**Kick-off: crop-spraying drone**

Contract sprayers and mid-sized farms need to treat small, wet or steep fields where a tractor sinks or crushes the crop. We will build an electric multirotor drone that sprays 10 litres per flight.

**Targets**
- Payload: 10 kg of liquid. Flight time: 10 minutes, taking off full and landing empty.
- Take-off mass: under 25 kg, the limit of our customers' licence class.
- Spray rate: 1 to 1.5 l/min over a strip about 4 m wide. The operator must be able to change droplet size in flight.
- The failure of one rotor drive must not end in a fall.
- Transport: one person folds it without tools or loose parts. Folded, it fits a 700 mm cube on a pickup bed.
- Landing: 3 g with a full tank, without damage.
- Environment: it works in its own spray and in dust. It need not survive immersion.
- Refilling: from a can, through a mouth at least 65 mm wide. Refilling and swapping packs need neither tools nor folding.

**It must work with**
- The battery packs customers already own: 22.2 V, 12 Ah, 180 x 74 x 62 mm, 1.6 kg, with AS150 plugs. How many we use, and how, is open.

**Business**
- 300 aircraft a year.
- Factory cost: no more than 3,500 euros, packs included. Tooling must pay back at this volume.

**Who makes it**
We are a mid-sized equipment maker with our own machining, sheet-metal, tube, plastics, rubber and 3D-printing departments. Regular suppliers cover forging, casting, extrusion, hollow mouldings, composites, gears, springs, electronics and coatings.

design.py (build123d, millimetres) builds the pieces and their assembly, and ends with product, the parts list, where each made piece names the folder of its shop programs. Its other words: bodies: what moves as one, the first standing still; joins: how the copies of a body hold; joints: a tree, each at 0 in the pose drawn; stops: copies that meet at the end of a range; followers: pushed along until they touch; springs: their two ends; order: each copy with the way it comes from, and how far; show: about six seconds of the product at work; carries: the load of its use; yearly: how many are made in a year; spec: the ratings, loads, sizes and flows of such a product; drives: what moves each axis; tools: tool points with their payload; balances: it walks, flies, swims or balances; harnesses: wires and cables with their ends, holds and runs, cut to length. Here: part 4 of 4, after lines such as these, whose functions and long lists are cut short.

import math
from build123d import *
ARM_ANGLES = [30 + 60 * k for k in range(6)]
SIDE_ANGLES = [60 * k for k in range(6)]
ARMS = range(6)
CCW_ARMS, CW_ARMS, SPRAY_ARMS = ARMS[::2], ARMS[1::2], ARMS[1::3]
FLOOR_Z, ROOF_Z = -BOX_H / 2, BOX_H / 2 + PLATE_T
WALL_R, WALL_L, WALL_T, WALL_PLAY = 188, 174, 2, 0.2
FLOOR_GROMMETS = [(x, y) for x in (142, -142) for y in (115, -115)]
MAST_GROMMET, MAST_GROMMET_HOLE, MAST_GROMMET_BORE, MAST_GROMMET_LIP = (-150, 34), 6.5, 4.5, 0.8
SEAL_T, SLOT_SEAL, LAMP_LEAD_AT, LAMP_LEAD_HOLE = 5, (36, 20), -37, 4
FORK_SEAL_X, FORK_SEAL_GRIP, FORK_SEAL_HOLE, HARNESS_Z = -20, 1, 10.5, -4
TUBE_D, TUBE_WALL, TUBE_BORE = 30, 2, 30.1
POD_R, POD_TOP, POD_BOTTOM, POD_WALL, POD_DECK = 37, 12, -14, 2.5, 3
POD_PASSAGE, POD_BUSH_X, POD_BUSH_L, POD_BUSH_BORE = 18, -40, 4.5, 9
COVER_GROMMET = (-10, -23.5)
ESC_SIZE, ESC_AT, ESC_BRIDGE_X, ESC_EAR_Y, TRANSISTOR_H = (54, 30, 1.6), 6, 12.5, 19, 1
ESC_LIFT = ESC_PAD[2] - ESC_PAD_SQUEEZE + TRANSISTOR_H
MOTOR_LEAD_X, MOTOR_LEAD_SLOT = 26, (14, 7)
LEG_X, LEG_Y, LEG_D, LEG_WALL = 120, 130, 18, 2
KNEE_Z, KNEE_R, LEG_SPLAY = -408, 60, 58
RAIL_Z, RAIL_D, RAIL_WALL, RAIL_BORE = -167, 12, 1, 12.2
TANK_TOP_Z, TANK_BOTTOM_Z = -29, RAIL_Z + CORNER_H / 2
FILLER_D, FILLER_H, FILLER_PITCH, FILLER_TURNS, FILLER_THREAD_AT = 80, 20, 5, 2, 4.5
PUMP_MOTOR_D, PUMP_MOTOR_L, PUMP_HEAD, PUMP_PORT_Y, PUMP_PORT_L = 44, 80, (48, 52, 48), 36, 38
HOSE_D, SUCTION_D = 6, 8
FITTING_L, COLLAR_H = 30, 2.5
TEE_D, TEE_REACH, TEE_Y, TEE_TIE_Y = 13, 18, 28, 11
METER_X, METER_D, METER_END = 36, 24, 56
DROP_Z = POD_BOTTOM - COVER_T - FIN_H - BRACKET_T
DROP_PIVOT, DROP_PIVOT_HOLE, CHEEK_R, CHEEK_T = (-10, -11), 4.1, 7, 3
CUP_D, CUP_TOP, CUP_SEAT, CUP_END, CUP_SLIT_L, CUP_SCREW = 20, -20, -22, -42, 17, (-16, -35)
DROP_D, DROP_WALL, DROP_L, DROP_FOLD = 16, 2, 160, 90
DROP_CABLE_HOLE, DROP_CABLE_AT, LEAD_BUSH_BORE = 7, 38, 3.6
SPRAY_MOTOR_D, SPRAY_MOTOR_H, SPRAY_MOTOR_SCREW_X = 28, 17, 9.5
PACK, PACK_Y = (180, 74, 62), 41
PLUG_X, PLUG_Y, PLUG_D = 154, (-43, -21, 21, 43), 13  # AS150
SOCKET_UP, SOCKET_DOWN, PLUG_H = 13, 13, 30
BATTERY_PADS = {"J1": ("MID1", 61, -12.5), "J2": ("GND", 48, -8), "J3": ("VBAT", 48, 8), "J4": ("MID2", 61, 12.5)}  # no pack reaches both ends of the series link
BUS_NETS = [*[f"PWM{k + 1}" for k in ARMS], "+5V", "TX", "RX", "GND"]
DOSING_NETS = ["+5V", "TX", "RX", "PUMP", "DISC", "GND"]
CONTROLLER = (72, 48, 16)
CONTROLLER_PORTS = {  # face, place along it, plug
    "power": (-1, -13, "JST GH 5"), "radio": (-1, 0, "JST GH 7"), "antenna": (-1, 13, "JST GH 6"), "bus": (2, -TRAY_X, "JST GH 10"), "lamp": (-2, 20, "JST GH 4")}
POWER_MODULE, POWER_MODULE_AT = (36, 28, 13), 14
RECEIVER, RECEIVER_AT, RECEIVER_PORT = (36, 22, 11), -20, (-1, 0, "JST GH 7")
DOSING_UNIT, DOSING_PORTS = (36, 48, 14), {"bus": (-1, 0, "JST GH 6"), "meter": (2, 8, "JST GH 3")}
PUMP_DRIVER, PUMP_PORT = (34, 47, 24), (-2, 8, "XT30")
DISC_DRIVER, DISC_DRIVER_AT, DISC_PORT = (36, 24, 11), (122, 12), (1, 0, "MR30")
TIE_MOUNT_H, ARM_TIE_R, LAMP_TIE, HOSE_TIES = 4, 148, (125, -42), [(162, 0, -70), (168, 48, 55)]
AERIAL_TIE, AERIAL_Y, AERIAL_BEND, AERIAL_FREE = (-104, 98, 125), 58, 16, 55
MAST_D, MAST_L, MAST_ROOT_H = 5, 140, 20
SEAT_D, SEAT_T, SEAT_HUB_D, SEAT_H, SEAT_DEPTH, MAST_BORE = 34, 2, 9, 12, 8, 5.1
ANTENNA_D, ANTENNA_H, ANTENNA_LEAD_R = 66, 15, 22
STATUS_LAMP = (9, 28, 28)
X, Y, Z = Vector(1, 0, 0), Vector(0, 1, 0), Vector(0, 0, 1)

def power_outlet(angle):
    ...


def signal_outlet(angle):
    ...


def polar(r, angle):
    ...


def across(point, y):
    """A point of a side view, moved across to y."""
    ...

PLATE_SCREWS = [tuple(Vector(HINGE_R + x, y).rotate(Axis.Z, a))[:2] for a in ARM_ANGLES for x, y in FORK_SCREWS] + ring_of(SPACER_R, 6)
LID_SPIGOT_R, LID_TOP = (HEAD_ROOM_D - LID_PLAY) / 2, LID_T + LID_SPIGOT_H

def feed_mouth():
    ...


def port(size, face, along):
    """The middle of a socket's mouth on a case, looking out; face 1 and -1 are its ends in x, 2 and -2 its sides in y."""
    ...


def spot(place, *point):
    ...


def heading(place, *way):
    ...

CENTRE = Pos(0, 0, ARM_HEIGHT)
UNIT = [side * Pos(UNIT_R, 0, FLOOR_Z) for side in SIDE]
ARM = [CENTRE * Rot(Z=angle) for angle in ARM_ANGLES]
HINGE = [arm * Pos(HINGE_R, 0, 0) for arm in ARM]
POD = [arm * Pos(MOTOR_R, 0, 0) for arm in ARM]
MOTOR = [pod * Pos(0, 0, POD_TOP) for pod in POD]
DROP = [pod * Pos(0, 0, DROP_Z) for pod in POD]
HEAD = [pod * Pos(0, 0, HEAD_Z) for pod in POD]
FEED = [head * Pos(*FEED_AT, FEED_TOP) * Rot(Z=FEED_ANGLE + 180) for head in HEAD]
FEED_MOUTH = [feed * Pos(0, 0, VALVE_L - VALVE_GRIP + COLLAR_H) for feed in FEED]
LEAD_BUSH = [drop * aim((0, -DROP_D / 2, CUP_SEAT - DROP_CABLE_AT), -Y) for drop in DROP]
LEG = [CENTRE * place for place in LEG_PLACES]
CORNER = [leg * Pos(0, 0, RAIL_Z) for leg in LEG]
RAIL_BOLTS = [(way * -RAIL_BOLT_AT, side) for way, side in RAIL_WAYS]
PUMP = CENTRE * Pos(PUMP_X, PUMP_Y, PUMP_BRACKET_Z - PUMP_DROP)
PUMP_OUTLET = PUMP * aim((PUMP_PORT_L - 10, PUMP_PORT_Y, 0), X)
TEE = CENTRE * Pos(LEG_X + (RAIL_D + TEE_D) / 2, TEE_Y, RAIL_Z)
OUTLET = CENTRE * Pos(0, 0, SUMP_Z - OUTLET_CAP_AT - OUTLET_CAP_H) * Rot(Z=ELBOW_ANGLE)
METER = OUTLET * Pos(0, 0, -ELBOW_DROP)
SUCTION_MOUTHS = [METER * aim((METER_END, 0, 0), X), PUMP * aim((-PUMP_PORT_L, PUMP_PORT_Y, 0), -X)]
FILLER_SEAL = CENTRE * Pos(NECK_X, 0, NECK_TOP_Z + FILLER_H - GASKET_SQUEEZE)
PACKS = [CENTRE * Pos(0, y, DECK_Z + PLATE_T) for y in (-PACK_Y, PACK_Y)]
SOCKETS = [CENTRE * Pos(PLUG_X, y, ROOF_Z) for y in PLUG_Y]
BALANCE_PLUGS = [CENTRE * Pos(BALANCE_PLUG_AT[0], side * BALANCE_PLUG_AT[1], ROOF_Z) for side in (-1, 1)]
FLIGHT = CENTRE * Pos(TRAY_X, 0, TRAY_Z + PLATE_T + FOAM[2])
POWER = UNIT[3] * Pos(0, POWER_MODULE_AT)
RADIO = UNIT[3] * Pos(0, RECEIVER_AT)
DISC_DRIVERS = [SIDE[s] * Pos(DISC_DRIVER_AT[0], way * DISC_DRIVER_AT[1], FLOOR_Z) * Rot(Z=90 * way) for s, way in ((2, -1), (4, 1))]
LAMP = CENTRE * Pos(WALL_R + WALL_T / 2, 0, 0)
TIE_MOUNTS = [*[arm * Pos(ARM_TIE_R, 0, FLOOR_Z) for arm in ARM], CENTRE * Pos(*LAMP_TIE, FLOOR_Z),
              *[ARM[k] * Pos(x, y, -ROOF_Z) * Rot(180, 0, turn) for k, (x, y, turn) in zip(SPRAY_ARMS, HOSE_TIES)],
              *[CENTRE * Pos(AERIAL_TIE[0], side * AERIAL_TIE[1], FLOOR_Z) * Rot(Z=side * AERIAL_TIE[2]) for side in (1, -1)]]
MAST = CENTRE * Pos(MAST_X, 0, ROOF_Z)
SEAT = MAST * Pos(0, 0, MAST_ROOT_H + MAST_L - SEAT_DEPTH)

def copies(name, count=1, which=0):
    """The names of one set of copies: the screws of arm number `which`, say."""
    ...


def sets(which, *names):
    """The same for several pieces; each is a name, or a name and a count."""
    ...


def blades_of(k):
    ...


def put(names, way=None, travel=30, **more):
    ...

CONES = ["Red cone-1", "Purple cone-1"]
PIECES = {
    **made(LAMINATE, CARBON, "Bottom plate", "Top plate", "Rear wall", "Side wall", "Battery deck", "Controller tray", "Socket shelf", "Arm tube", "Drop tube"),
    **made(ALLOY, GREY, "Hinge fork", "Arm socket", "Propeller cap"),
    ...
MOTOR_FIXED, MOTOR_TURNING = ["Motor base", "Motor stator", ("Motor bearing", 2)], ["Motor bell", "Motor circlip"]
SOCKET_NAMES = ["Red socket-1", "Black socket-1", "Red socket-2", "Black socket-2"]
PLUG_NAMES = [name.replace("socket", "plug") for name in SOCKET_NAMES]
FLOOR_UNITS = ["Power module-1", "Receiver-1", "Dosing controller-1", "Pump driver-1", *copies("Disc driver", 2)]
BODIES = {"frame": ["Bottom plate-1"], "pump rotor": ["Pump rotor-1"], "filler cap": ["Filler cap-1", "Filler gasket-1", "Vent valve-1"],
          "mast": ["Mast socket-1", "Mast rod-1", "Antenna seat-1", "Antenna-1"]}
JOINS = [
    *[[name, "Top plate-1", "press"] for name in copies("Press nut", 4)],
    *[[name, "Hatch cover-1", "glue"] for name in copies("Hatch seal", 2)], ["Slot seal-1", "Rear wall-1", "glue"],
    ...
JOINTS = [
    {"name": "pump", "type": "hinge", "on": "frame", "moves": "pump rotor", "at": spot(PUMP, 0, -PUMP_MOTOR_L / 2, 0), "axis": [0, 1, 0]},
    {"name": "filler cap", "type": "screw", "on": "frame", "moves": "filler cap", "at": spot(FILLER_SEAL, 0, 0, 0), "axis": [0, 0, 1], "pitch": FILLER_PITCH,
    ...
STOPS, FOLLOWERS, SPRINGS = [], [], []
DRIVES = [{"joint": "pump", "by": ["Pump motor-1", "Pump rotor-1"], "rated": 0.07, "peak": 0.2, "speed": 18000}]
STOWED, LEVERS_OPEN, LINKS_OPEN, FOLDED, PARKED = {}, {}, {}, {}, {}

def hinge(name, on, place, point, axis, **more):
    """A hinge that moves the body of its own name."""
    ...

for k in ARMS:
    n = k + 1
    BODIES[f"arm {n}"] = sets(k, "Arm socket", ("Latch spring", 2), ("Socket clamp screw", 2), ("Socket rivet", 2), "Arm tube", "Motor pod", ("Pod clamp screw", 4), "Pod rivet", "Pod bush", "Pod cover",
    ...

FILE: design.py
for i, k in enumerate(SPRAY_ARMS):
    n, j = k + 1, i + 1
    BODIES[f"arm {n}"] += sets(i, "Drop bracket", ("Bracket screw", 2), "Cover grommet", ("Friction washer", 2), "Drop bolt", "Drop nut")
    BODIES[f"drop tube {n}"] = sets(i, "Drop knuckle", "Knuckle clamp screw", "Drop tube", "Spray housing", "Head rivet", "Feed pipe", "Spray lid", "Lid O-ring",
                                    "Motor O-ring", "Lead bush", "Drip valve", ("Lid screw", 3), "Spray motor", ("Spray motor screw", 2))
    BODIES[f"spray disc {n}"] = sets(i, "Spray motor shaft", "Spray disc", "Cone nut") + [CONES[i]]
    JOINS += [[f"Drop knuckle-{j}", f"Drop tube-{j}", "clamp"], [f"Drop tube-{j}", f"Spray housing-{j}", "glue"], [f"Feed pipe-{j}", f"Spray lid-{j}", "glue"],
              [f"Lead bush-{j}", f"Drop tube-{j}", "press"], [f"Drip valve-{j}", f"Feed pipe-{j}", "press"]]  # the valve's toothed collet and seal grip the pipe
    hinge(f"drop tube {n}", f"arm {n}", DROP[k], across(DROP_PIVOT, 0), Y, range=[0, DROP_FOLD], holds_by=[f"Friction washer-{2 * j}", f"Drop knuckle-{j}"])
    hinge(f"spray disc {n}", f"drop tube {n}", HEAD[k], (0, 0, LID_TOP), Z)
    STOPS += [{"joint": f"drop tube {n}", "at": at, "between": [f"Drop knuckle-{j}", f"Drop bracket-{j}"]} for at in (0, DROP_FOLD)]
    DRIVES.append({"joint": f"spray disc {n}", "by": [f"Spray motor-{j}", f"Spray motor shaft-{j}"], "rated": 0.02, "peak": 0.05, "speed": 60000})


# ======== Order of assembly
def box_steps():
    return [
        put("Bottom plate-1"),
        put(copies("Hinge fork", 6) + copies("Plate spacer", 6) + copies("Board spacer", 4) + copies("Shelf spacer", 2), Z),
        put(copies("Bottom screw", len(PLATE_SCREWS)) + copies("Board screw", 4) + copies("Shelf screw", 2), -Z), put(copies("Fork seal", 6), Z, 55),
        put(copies("Leg socket", 4), -Z), put(copies("Leg socket screw", 12), Z), put(copies("Plate grommet", 4), Z),
        put(copies("Tie mount", 7) + ["Tie mount-10", "Tie mount-11"], Z), put(["Tie mount-8", "Tie mount-9"], -Z),
        put("Socket shelf-1", Z), put(copies("Shelf screw", 2, 1), Z), put(SOCKET_NAMES, Z),
        put("Distribution board-1", Z), put(copies("Tray standoff", 4), Z), put("Controller tray-1", Z), put(copies("Tray screw", 4), Z),
        put("Damping pad-1", Z), put(FLOOR_UNITS, Z), put("Flight controller-1", Z),
    ]


def cradle_steps():
    rail_bolts = [(heading(place, *way), 2 * c + r + 1) for c, place in enumerate(CORNER) for r, (_, way) in enumerate(RAIL_BOLTS)]
    return [
        {"group": "left side", "steps": [put("Side rail-2"), put("Rail strap-2", X, 120), put("Cradle corner-3", -X), put("Cradle corner-4", X)]},
        *[{"group": f"leg {n}", "steps": [put(f"Leg-{n}"), put(f"Leg strap-{n}", Z, 200)]} for n in range(1, 5)],
        {"group": "outlet", "steps": [put("Outlet cap-1"), put("Outlet gasket-1", Z), put("Strainer-1", Z), put("Outlet elbow-1", -Z)]},
        # The pump comes assembled; its maker's steps stand here
        {"group": "pump", "steps": [put(["Pump motor-1", "Pump rotor-1"]), put("Pump head-1", Y), put(copies("Pump head screw", 4), Y, 60),
                                    put("Pump switch-1", Y), put(copies("Pump switch screw", 2), Y)]},
        {"group": "cradle", "steps": [
            put("Side rail-1"), put("Rail strap-1", X, 120), put("Cradle corner-1", X), put("Cradle corner-2", -X), put(["Front rail-1", "Rear rail-1"], -Y), put("@left side", -Y),
            *[step for way, n in rail_bolts for step in (put(f"Rail bolt-{n}", way), put(f"Rail nut-{n}", -Vector(way), 6))],
            *[put(f"@leg {n}", -Z, 160) for n in range(1, 5)],
            *[put(f"Corner bolt-{n}", heading(place, *Y), 20) for n, place in enumerate(LEG, 1)],
            *[put(f"Foot-{n}", heading(place, *-Z.rotate(Axis.Y, -LEG_SPLAY))) for n, place in enumerate(LEG, 1)],
            put("Pump bracket-1", -Z), put(copies("Pump bracket screw", 2), Z), put("@pump", -Z), put(copies("Pump screw", 4), -Z),
            put("Suction clamp-2", -X, 10), put("Pump fitting-1", X), put("Hose tee-1", X), put(copies("Tee tie", 2), in_place="tied"),
            put("Tank-1", Z, 220), put(copies("Tank strap", 2), in_place="tied"), put("@outlet", -Z, 40, lead=FILLER_PITCH, at=spot(OUTLET, 0, 0, 0)),
            put("Flow meter-1", heading(METER, *X), 22), put("Suction clamp-1", heading(METER, *X), 10)]},
        put("@cradle", -Z, 50),
        *[put(f"Leg bolt-{n}", heading(place, *X), 40) for n, place in enumerate(LEG, 1)],
    ]


def arm_steps(k):
    out, side, one = Vector(heading(ARM[k], *X)), Vector(heading(ARM[k], *Y)), lambda *names: sets(k, *names)
    return [
        {"group": f"cover {k + 1}", "steps": [put(one("Pod cover")), put(one("Thermal pad"), Z), put(one("Speed controller"), Z), put(one(("Controller screw", 3)), Z),
                                              *([put(sets(k // 3, "Cover grommet"), -Z)] if k in SPRAY_ARMS else [])]},
        {"group": f"arm {k + 1}", "steps": [
            put(one("Motor pod")), put(one(*MOTOR_FIXED, *MOTOR_TURNING), Z), put(one(("Motor screw", 4)), -Z, 40), put(one("Lamp lens"), -Z),
            put(one("Pod bush"), -out, 75), put(one("Arm tube"), -out, 70), put(one(("Pod clamp screw", 4)), Z), put(one("Pod rivet"), Z),
            put(one("Arm socket"), -out, 60), put(one(("Socket clamp screw", 2)), side),
            put(one(("Latch spring", 2)), out), put(one("Latch anvil"), out), put(one("Anvil screw"), -out),
            *[put(name, side * way) for name, way in zip(one(("Socket rivet", 2)), (-1, 1))]]},
        put(f"@arm {k + 1}", out), put(one(("Thrust washer", 2)), -Z), put(one("Pivot screw"), side, 45), put(one("Pivot nut"), -side, 10),
        put(f"@cover {k + 1}", -Z), put(one(("Cover screw", 4)), -Z),
    ]


def spray_steps(i, k):
    side, one = Vector(heading(ARM[k], *Y)), lambda *names: sets(i, *names)
    return [
        {"group": f"lid {i + 1}", "steps": [put(one("Spray lid")), put(one("Lid O-ring", "Motor O-ring"), Z), put(one("Spray motor", "Spray motor shaft"), Z, 50), put(one(("Spray motor screw", 2)), -Z),
                                            put(one("Feed pipe"), -Z, 50)]},
        put(one("Drop bracket"), -Z), put(one(("Bracket screw", 2)), -Z), put(one("Drop knuckle"), -Z), put(one(("Friction washer", 2)), heading(ARM[k], *-X), 25),
        put(one("Drop bolt"), -side), put(one("Drop nut"), side), put(one("Drop tube"), -Z), put(one("Knuckle clamp screw"), side),
        put(one("Lead bush"), -side), put(one("Spray housing"), -Z, 40), put(one("Head rivet"), side), put(f"@lid {i + 1}", -Z, 50), put(one(("Lid screw", 3)), -Z),
        put(one("Drip valve"), Z, 15), put(one("Spray disc"), -Z, 45), put(CONES[i], -Z, 40), put(one("Cone nut"), -Z),
    ]


def lid_steps():
    return [
        {"group": "rear wall", "steps": [put("Rear wall-1"), put("Slot seal-1", -X)]},
        put("@rear wall", Z, 60), put(copies("Side wall", 5), Z, 60), put(["Status lamp-1", "Status lens-1"], X),
        {"group": "lid", "steps": [
            put("Top plate-1"), put(copies("Press nut", 4), -Z), put("Mast grommet-1", Z), put(["Mast foot-1", "Mast socket-1"], Z),
            put(copies("Mast screw", 4), Z), put(copies("Mast nut", 4), -Z)]},
        put("@lid", Z), put(copies("Top screw", len(PLATE_SCREWS)), Z), put("Mast rod-1", Z), put("Antenna seat-1", Z), put("Antenna-1", Z),
    ]


def latch_steps(k):
    side, one = Vector(heading(ARM[k], *Y)), lambda *names: sets(k, *names)
    return [put(one("Latch link"), Z), put(one("Link screw"), side, 45), put(one("Link nut"), -side, 10),
            put(one("Latch lever"), heading(ARM[k], *X)), put(one("Lever screw"), side), put(one("Lever nut"), -side, 10)]


def propeller_steps(k):
    one = lambda *names: sets(k, *names)
    washers = one(("Blade washer", 4))
    return [put(one("Propeller hub"), Z), put(one(("Hub screw", 4)), Z), put(washers[::2], Z), put(blades_of(k), Z), put(washers[1::2], Z),
            put(one(("Wave washer", 2)), Z), put(one("Propeller cap"), Z), put(one(("Blade bolt", 2), ("Cap screw", 2)), Z)]


ORDER = [
    *box_steps(), *cradle_steps(),
    *[step for k in ARMS for step in arm_steps(k)],
    *[step for i, k in enumerate(SPRAY_ARMS) for step in spray_steps(i, k)],
    *lid_steps(),
    *[step for k in ARMS for step in latch_steps(k)],
    {"group": "hatch", "steps": [put("Hatch cover-1"), put("Hatch seal-1", -Z), put("Hatch seal-2", Z)]},
    {"group": "deck", "steps": [put("Battery deck-1"), put(copies("Battery", 2), Z), put(copies("Battery strap", 4), in_place="threaded")]},
    put("@hatch", Z), put(copies("Deck spacer", 4), Z), put("@deck", Z), put(copies("Deck screw", 4), Z), put(PLUG_NAMES + copies("Balance plug", 2), Z),
    {"group": "cap", "steps": [put("Filler cap-1"), put("Filler gasket-1", -Z), put("Vent valve-1", Z)]},
    put("@cap", Z, FILLER_H, lead=FILLER_PITCH, at=spot(FILLER_SEAL, 0, 0, 0)),
    *[step for k in ARMS for step in propeller_steps(k)],
]

# ======== Wiring
# 44.4 V, 57 A in hover: two packs in series, AWG8 through the AS150 plugs to the distribution board. The plugs are the isolator.
#     A 150 A fuse is the link between the packs. The flight controller keeps the six throttles' sum under it (1.9 times the hover thrust),
#     reads the packs' voltage, warns at 3.6 V a cell and lands at 3.5 V. With a rotor out it lets the heading go, keeps level and lands.
#     Each rotor: a 40 A fuse, XT60 and AWG12 to its speed controller (9.4 A in hover, 22 A rated, 50 A for seconds), AWG14 to the motor,
#     throttle on a pair of its own. A fault in one arm opens that arm's fuse, and five rotors fly on.
# 12 V, 2.5 A: pump driver, behind a 5 A fuse and an XT30, to the pump.
# 12 V, 2 A, twice: disc drivers, each behind a 5 A fuse and an XT30, through arms 2 and 5 to the spray motors.
# 5 V, 1.1 A: power module, behind a 5 A fuse and an XT30, to the flight controller, and from there to receiver (sticks and data link), antenna and lamp,
#     and over the bus to the dosing controller, which reads the flow meter and commands the pump and disc drivers.
HARNESSES = []
SIGNAL_COLOURS = ["white", "yellow", "green", "blue", "orange", "violet", "grey", "brown"]


def harness(name, ends, runs, wires=(), **more):
    HARNESSES.append({"name": name, "ends": ends, "runs": runs, "wires": list(wires), **more})


def end(on, by, place, at, out, row=None, **more):
    return {"on": on, "by": by, "at": spot(place, *at), "out": heading(place, *out), **({"row": heading(place, *row)} if row else {}), **more}


def case_end(on, place, size, socket, **more):
    face, along, plug = socket
    return end(on, plug, place * port(size, face, along).location, (0, 0, 0), Z, X, **more)


def controller_end(name, **more):
    return case_end("Flight controller-1", FLIGHT, CONTROLLER, CONTROLLER_PORTS[name], keyed="label", **more)


def board_end(ref, **more):
    return {"board": "Distribution board-1", "ref": ref, **more}


def tie(to, place, at, along):
    return {"tie": to, "at": spot(place, *at), "along": heading(place, *along)}


def mount_tie(n, d):
    return tie(f"Tie mount-{n}", TIE_MOUNTS[n - 1], (0, 0, TIE_MOUNT_H + d / 2), X)


def led(place, *points):
    return [spot(place, *point) for point in points]


def supply_pair(start, to, size, amps, plus="VBAT", minus="GND"):
    return [[minus, f"{start}.1", f"{to}.1", f"{size} silicone black", amps], [plus, f"{start}.2", f"{to}.2", f"{size} silicone red", amps]]


def signal_wires(start, to, nets, amps=0.2):
    colours = iter(SIGNAL_COLOURS)
    return [[net, f"{start}.{pin}", f"{to}.{pin}", "AWG26 silicone " + ({"+5V": "red", "GND": "black"}.get(net) or next(colours)), amps if net in ("+5V", "GND") else 0.01]
            for pin, net in enumerate(nets, 1)]


def phases(name, start, to, size, amps):
    return [[f"{name}{phase}", f"{start}.{pin}", f"{to}.{pin}", f"{size} silicone black", amps] for pin, phase in enumerate("UVW", 1)]


def hose(name, d, start, to, run, **more):
    harness(name, {"in": start, "out": to}, [["in", *run, "out"]], cables=[{"kind": "black PU hose", "d": d, "from": "in", "to": "out"}], **more)


def pack_wiring():
    for n, (plug, socket, place, y, (ref, (net, pad_x, pad_y))) in enumerate(zip(PLUG_NAMES, SOCKET_NAMES, SOCKETS, PLUG_Y, BATTERY_PADS.items())):
        wire, pack = "AWG8 silicone " + plug.split()[0].lower(), n // 2
        harness(f"Pack lead {n + 1}", {"pack": end(f"Battery-{pack + 1}", "lead", PACKS[pack], (PACK[0] / 2, y - PACKS[pack].position.Y, PACK[2] - 9), (1, 0, 0.6)),
                                       "plug": end(plug, "solder", place, (0, 0, SOCKET_UP + PLUG_H), Z)},
                [["pack", 105, *led(place, (-22, 0, 82)), "plug"]], [[net, "pack.1", "plug.1", wire, 57]])
        outer = n in (0, 3)
        harness(f"Inlet lead {n + 1}", {"socket": end(socket, "solder", place, (0, 0, -SOCKET_DOWN), -Z), "pad": board_end(ref)},
                [["socket", 150 if outer else 140, *led(CENTRE, (PLUG_X - 22, y, -8), (pad_x + 20, pad_y * (3.2 if outer else 1), 12)), "pad"]], [[net, "socket.1", "pad.1", wire, 57]],
                after="Distribution board-1")
    for n, (place, plug, side) in enumerate(zip(PACKS, BALANCE_PLUGS, (-1, 1)), 1):
        harness(f"Balance lead {n}", {"pack": end(f"Battery-{n}", "lead", place, (PACK[0] / 2, 22 * side, PACK[2] - 9), X, Y),
                                      "plug": end(f"Balance plug-{n}", "lead", plug, (-10, 0, 3), -X, Y)},
                [["pack", 80, "plug"]], [[f"CELL{n}_{i}", f"pack.{i + 1}", f"plug.{i + 1}", f"AWG22 silicone {colour}", 0.5] for i, colour in enumerate(["black", *["white"] * 5, "red"])])


def unit_wiring():
    for n, (name, place, size, signal, supply_l, signal_l) in enumerate([
        ("Pump driver-1", UNIT[1], PUMP_DRIVER, "PUMP", 46, 55), ("Disc driver-1", DISC_DRIVERS[0], DISC_DRIVER, "DISC", 55, 70),
        ("Power module-1", POWER, POWER_MODULE, None, 47, None), ("Disc driver-2", DISC_DRIVERS[1], DISC_DRIVER, "DISC", 62, 60),
    ], 1):
        harness(f"{name} supply", {"unit": end(name, "lead", place, (-size[0] / 2, -6, 6), -X, Y), "board": board_end(power_outlet(SIDE_ANGLES[n]), keyed="length")},
                [["unit", supply_l, "board"]], supply_pair("unit", "board", "AWG20", 0.8, f"VAUX{n}"), after=name)
        if signal:
            harness(f"{name} signal", {"unit": end(name, "lead", place, (-size[0] / 2, 6, 6), -X, Y), "board": board_end(signal_outlet(SIDE_ANGLES[n]), keyed="length")},
                    [{"via": ["unit", signal_l, "board"], "cover": "twisted"}], signal_wires("unit", "board", [signal, "GND"], 0.01), after=name)
    for name, start, to, nets, amps, length in [
        ("Bus", controller_end("bus"), board_end("J5"), BUS_NETS, 0.2, 30),
        ("Dosing lead", case_end("Dosing controller-1", UNIT[5], DOSING_UNIT, DOSING_PORTS["bus"]), board_end(signal_outlet(SIDE_ANGLES[5])), DOSING_NETS, 0.2, 50),
        ("Radio lead", case_end("Receiver-1", RADIO, RECEIVER, RECEIVER_PORT), controller_end("radio"), ["+5V", "SBUS", "LINK_TX", "LINK_RX", "LINK_CTS", "LINK_RTS", "GND"], 0.1, 85),
        ("Controller supply", end("Power module-1", "lead", POWER, (-POWER_MODULE[0] / 2, 6, 8), -X, Y), controller_end("power"), ["+5V", "+5V", "VSENSE", "GND", "GND"], 0.55, 85),
    ]:
        harness(name, {"a": start, "b": to}, [["a", length, "b"]], signal_wires("a", "b", nets, amps), after="Flight controller-1")
    harness("Lamp lead", {"lamp": end("Status lamp-1", "lead", LAMP, (4, -STATUS_LAMP[1] / 2, 0), -Y, Z), "ctl": controller_end("lamp")},
            [{"via": ["lamp", 98, *led(CENTRE, (WALL_R, LAMP_LEAD_AT, 0), (WALL_R - 2 * SEAL_T, LAMP_LEAD_AT, 0), (PLUG_X, LAMP_TIE[1], -12)), "mount", 135, *led(CENTRE, (70, -44, 4), (24, -44, 10)), "ctl"], "cover": "braid"}],
            signal_wires("lamp", "ctl", ["+5V", "LAMP_SCL", "LAMP_SDA", "GND"], 0.1), holds={"mount": mount_tie(7, 3.5)}, after="Status lamp-1")
    harness("Antenna lead", {"puck": end("Antenna-1", "lead", SEAT, (0, ANTENNA_LEAD_R, SEAT_H), -Z, X), "ctl": controller_end("antenna", fitted_in_place=True)},
            [{"via": ["puck", 50, "high", 61, "low", 198, *led(CENTRE, (*MAST_GROMMET, ROOF_Z + 12), (*MAST_GROMMET, ROOF_Z - 8), (-125, 40, 2), (-85, 30, 10)), "ctl"], "cover": "braid"}],
            signal_wires("puck", "ctl", ["+5V", "GNSS_TX", "GNSS_RX", "MAG_SCL", "MAG_SDA", "GND"], 0.1),
            holds={name: tie("Mast rod-1", MAST, (0, MAST_D / 2 + 2.2, z), Z) for name, z in (("high", 120), ("low", 60))}, after="Antenna-1")
    for n, ((x, y), side, to_mount) in enumerate(zip(FLOOR_GROMMETS[2:], (1, -1), (92, 122)), 1):  # the aerials' tips hang free under the cradle, clear of metal and liquid
        beside, front = polar(LEG_D / 2 + 1.2, side * 45), -LEG_X - RAIL_D / 2 - 1.2
        harness(f"Aerial {n}", {"radio": end("Receiver-1", "U.FL", RADIO, (-12, -6 * side, RECEIVER[2]), Z, exit=[0, side, 0]),
                                "tip": {"by": "open", "at": spot(CENTRE, front, side * (AERIAL_Y - AERIAL_BEND), RAIL_Z - AERIAL_FREE), "out": [0, 0, 1]}},
                [["radio", to_mount, *led(CENTRE, (-108, side * 60, 0)), "mount", 142, *led(CENTRE, (x + 12, y - side * 4, FLOOR_Z + 14), (x, y, FLOOR_Z + 4), (x, y, -ROOF_Z - 12)),
                  "leg", 112, *led(CENTRE, (-134, side * 105, RAIL_Z + 8)), "rail", 63, "tip"]], cables=[{"kind": "coax", "d": 1.8, "from": "radio", "to": "tip"}],
                holds={"mount": mount_tie(9 + n, 2), "leg": tie(f"Leg-{n + 1}", LEG[n], (*beside, -110), Z), "rail": tie("Front rail-1", CENTRE, (front, side * AERIAL_Y, RAIL_Z), Y)}, after="@cradle")


def arm_wiring(k):
    n, pad = k + 1, POD_BOTTOM + ESC_LIFT + ESC_SIZE[2] + 2.5
    esc, threaded = f"Speed controller-{n}", {"fitted_in_place": True, "keyed": "length"}
    ends = {"power": board_end(power_outlet(ARM_ANGLES[k]), **threaded), "signal": board_end(signal_outlet(ARM_ANGLES[k]), keyed="length"),
            "esc": end(esc, "lead", POD[k], (-14, 0, pad), (-1, 0, 0.6), Y)}
    holds = {"mount": mount_tie(n, 10), "pod": {"by": f"Pod bush-{n}", "at": spot(POD[k], POD_BUSH_X + POD_BUSH_L / 2, 0, 0), "along": heading(POD[k], *X)}}
    runs = [["power", 67, "mount"], {"via": ["signal", 80, "mount"], "cover": "twisted"},
            {"via": ["mount", 492, *led(HINGE[k], (-44, 0, 8), (FORK_SEAL_X, 0, HARNESS_Z), (0, 0, HARNESS_Z), (40, 0, 6), (90, 0, -6), (140, 0, 6)), "pod"], "cover": "braid"}, ["pod", 25.5, "esc"]]
    wires = supply_pair("power", "esc", "AWG12", 22, f"VARM{n}") + [[f"PWM{n}", "signal.1", "esc.3", "AWG26 silicone white", 0.01], ["GND", "signal.2", "esc.4", "AWG26 silicone black", 0.01]]
    if k in SPRAY_ARMS:
        j, hole = SPRAY_ARMS.index(k) + 1, DROP_Z + CUP_SEAT - DROP_CABLE_AT
        ends |= {"driver": case_end(f"Disc driver-{j}", DISC_DRIVERS[j - 1], DISC_DRIVER, DISC_PORT, **threaded),
                 "disc": end(f"Spray motor-{j}", "solder", HEAD[k], (0, 0, LID_TOP + SPRAY_MOTOR_H), Z, X, pitch=2.5)}
        holds["tube"] = {"by": f"Lead bush-{j}", "at": spot(LEAD_BUSH[k], 0, 0, -0.7), "along": heading(LEAD_BUSH[k], *Z), "after": f"Lead bush-{j}"}
        runs += [["driver", 38, "mount"],
                 ["pod", 130, *led(POD[k], (-20, -11, 2), (*COVER_GROMMET, -8), (*COVER_GROMMET, -24), (-2, -28, hole + 15)), "tube",
                  172, *led(POD[k], (0, 3, hole - 12)), "disc"]]
        wires += phases(f"DISC{j}_", "driver", "disc", "AWG22", 2)
    harness(f"Arm {n}", ends, runs, wires, holds=holds, after=f"@cover {n}")
    harness(f"Motor {n}", {"motor": end(f"Motor base-{n}", "lead", MOTOR[k], (MOTOR_LEAD_X, 0, 0), -Z, Y), "esc": end(esc, "solder", POD[k], (MOTOR_LEAD_X + 2, 0, pad), (-1, 0, 0.2), Y, pitch=4)},
            [["motor", 95, *led(POD[k], (12, 0, 3), (-8, 0, -1), (8, 0, -7)), "esc"]], phases(f"M{n}_", "motor", "esc", "AWG14", 20), after=f"Pivot screw-{n}")


def liquid_wiring():
    (x, y), beside = FLOOR_GROMMETS[0], LEG_D / 2 + 2.5
    harness("Pump lead", {"driver": case_end("Pump driver-1", UNIT[1], PUMP_DRIVER, PUMP_PORT, fitted_in_place=True), "pump": end("Pump switch-1", "lead", PUMP, (0, PUMP_HEAD[1] + 17, 8), Y, X)},
            [{"via": ["driver", 130, *led(CENTRE, (x - 12, y - 3, -2), (x, y, FLOOR_Z + 6), (x, y, -ROOF_Z - 12)), "high", 51, "low", 125, *led(CENTRE, (148, 120, RAIL_Z - 10)), "pump"], "cover": "braid"}],
            supply_pair("driver", "pump", "AWG20", 2.5, "PUMP+", "PUMP-"), holds={name: tie("Leg-1", LEG[0], (*polar(beside, -45), z), Z) for name, z in (("high", -85), ("low", -135))}, after="@cradle")
    harness("Meter lead", {"dosing": case_end("Dosing controller-1", UNIT[5], DOSING_UNIT, DOSING_PORTS["meter"]), "meter": end("Flow meter-1", "lead", METER, (METER_X, -METER_D / 2, 4), -Y, X)},
            [{"via": ["dosing", 135, *led(CENTRE, (x - 12, 3 - y, -4), (x, -y, FLOOR_Z + 6), (x, -y, -ROOF_Z - 12)), "high", 51, "low", 90, *led(CENTRE, (139, -120, RAIL_Z), (124, -100, RAIL_Z - 16)),
                      "rail", 150, "meter"], "cover": "braid"}], signal_wires("dosing", "meter", ["+5V", "FLOW", "GND"], 0.02), after="@cradle",
            holds={"rail": tie("Rear rail-1", CENTRE, (LEG_X, -86, RAIL_Z - RAIL_D / 2 - 2), (-0.5, 1, 0)),
                   **{name: tie("Leg-4", LEG[3], (*polar(beside, 45), z), Z) for name, z in (("high", -85), ("low", -135))}})
    hose("Suction hose", SUCTION_D, *[end(on, "fitting", mouth, (0, 0, 0), Z) for on, mouth in zip(("Flow meter-1", "Pump head-1"), SUCTION_MOUTHS)], [87])
    hose("Pressure hose", HOSE_D, end("Pump fitting-1", "fitting", PUMP_OUTLET, (0, 0, FITTING_L + COLLAR_H), Z), end("Hose tee-1", "fitting", TEE, X * (TEE_REACH + COLLAR_H), X),
         [148, *led(PUMP, (90, PUMP_PORT_Y + 4, 22))])
    for j, (k, leg, side, to_leg, to_plate, to_arm) in enumerate(zip(SPRAY_ARMS, (0, 3), (1, -1), (150, 205), (160, 120), (220, 215)), 1):
        under = [(x, *polar((TUBE_D + HOSE_D) / 2 + 0.3, -10)) for x in (350, 490)]
        holds = {"leg": tie(f"Leg-{leg + 1}", LEG[leg], (*polar((LEG_D + HOSE_D) / 2 + 0.3, side * 20), -100), Z), "plate": mount_tie(7 + j, HOSE_D + 0.6),
                 "root": tie(f"Arm tube-{k + 1}", ARM[k], under[0], X), "tip": tie(f"Arm tube-{k + 1}", ARM[k], under[1], X),
                 "drop": tie(f"Drop tube-{j}", DROP[k], (0, (DROP_D + HOSE_D) / 2 + 0.3, CUP_SEAT - DROP_L / 2), Z)}
        hose(f"Spray hose {j}", HOSE_D, end("Hose tee-1", "fitting", TEE, Y * side * (TEE_REACH + COLLAR_H), Y * side), end(f"Drip valve-{j}", "fitting", FEED_MOUTH[k], (0, 0, 0), Z),
             [to_leg, *led(CENTRE, (140, side * 95, RAIL_Z), (142, side * 124, RAIL_Z + 14)), "leg", to_plate, *led(CENTRE, (88, side * 158, -48)), "plate", to_arm,
              *led(HINGE[k], (10, 34, -28)), "root", 141, "tip", 250, *led(POD[k], (-95, 25, -14), (-35, 24, -36), (-5, 15, -80)), "drop", 53], holds=holds)


pack_wiring()
unit_wiring()
liquid_wiring()
for k in ARMS:
    arm_wiring(k)


def running(turns, parked=None):
    rotors = {f"rotor {k + 1}": (parked or {}).get(f"rotor {k + 1}", 0) + 360 * turns * (-1) ** k for k in ARMS}
    return {**rotors, **{f"spray disc {k + 1}": 720 * turns for k in SPRAY_ARMS}, "pump": 360 * turns}


SHOW = [
    {"move": running(5, PARKED), "seconds": 3, "steady": True},
    *[{"move": pose, "seconds": seconds} for pose, seconds in ((STOWED | LEVERS_OPEN, 0.6), (LINKS_OPEN, 0.3), (FOLDED, 1))],
    *[{"move": pose, "seconds": seconds} for pose, seconds in ((dict.fromkeys(FOLDED, 0), 1), (LEVERS_OPEN, 0.3), (dict.fromkeys(STOWED | LEVERS_OPEN, 0), 0.6))],
    {"move": running(8), "seconds": 1.5, "steady": True},
]

FLOWS = [  # hoses join each passage to the next; the valves in the pump and at the heads are drawn open
    {"of": "water", "bar": 0.02, "in": spot(FILLER_SEAL, 0, 0, -FILLER_H / 2), "out": spot(METER, METER_END - 1, 0, 0), "bore": 1},
    {"of": "water", "bar": 4, "in": spot(PUMP, 1 - PUMP_PORT_L, PUMP_PORT_Y, 0), "out": spot(PUMP_OUTLET, 0, 0, FITTING_L), "bore": 3.5},
    *[{"of": "water", "bar": 1, "in": spot(FEED_MOUTH[k], 0, 0, -COLLAR_H), "out": spot(FEED[k], *feed_mouth()), "bore": 1} for k in SPRAY_ARMS],
]

product = {
    "name": "Agricultural spraying hexacopter drone, 10 litres",
    "yearly": 300,
    "pieces": PIECES,
    "bodies": BODIES,
    "joins": JOINS,
    "joints": JOINTS,
    "stops": STOPS,
    "followers": FOLLOWERS,
    "springs": SPRINGS,
    "drives": DRIVES,
    "tools": [{"on": "Tank-1", "at": spot(CENTRE, 0, 0, TANK_BOTTOM_Z), "payload_kg": 10}],  # the liquid, as one load on the tank
    "carries": [{"on": ["Tank-1"], "newtons": 98}],
    "balances": True,
    "harnesses": HARNESSES,
    "order": ORDER,
    "show": SHOW,
    "spec": {"grams": 13700,
             "volts": 44.4, "watts": 2500, "run_hours": 0.17, "flows": FLOWS,
             "loads": [{"on": "Motor pod-1", "newtons": 120, "way": [0, 0, 1], "at": spot(MOTOR[0], 0, 0, 0)}]},  # a rotor's full thrust
}
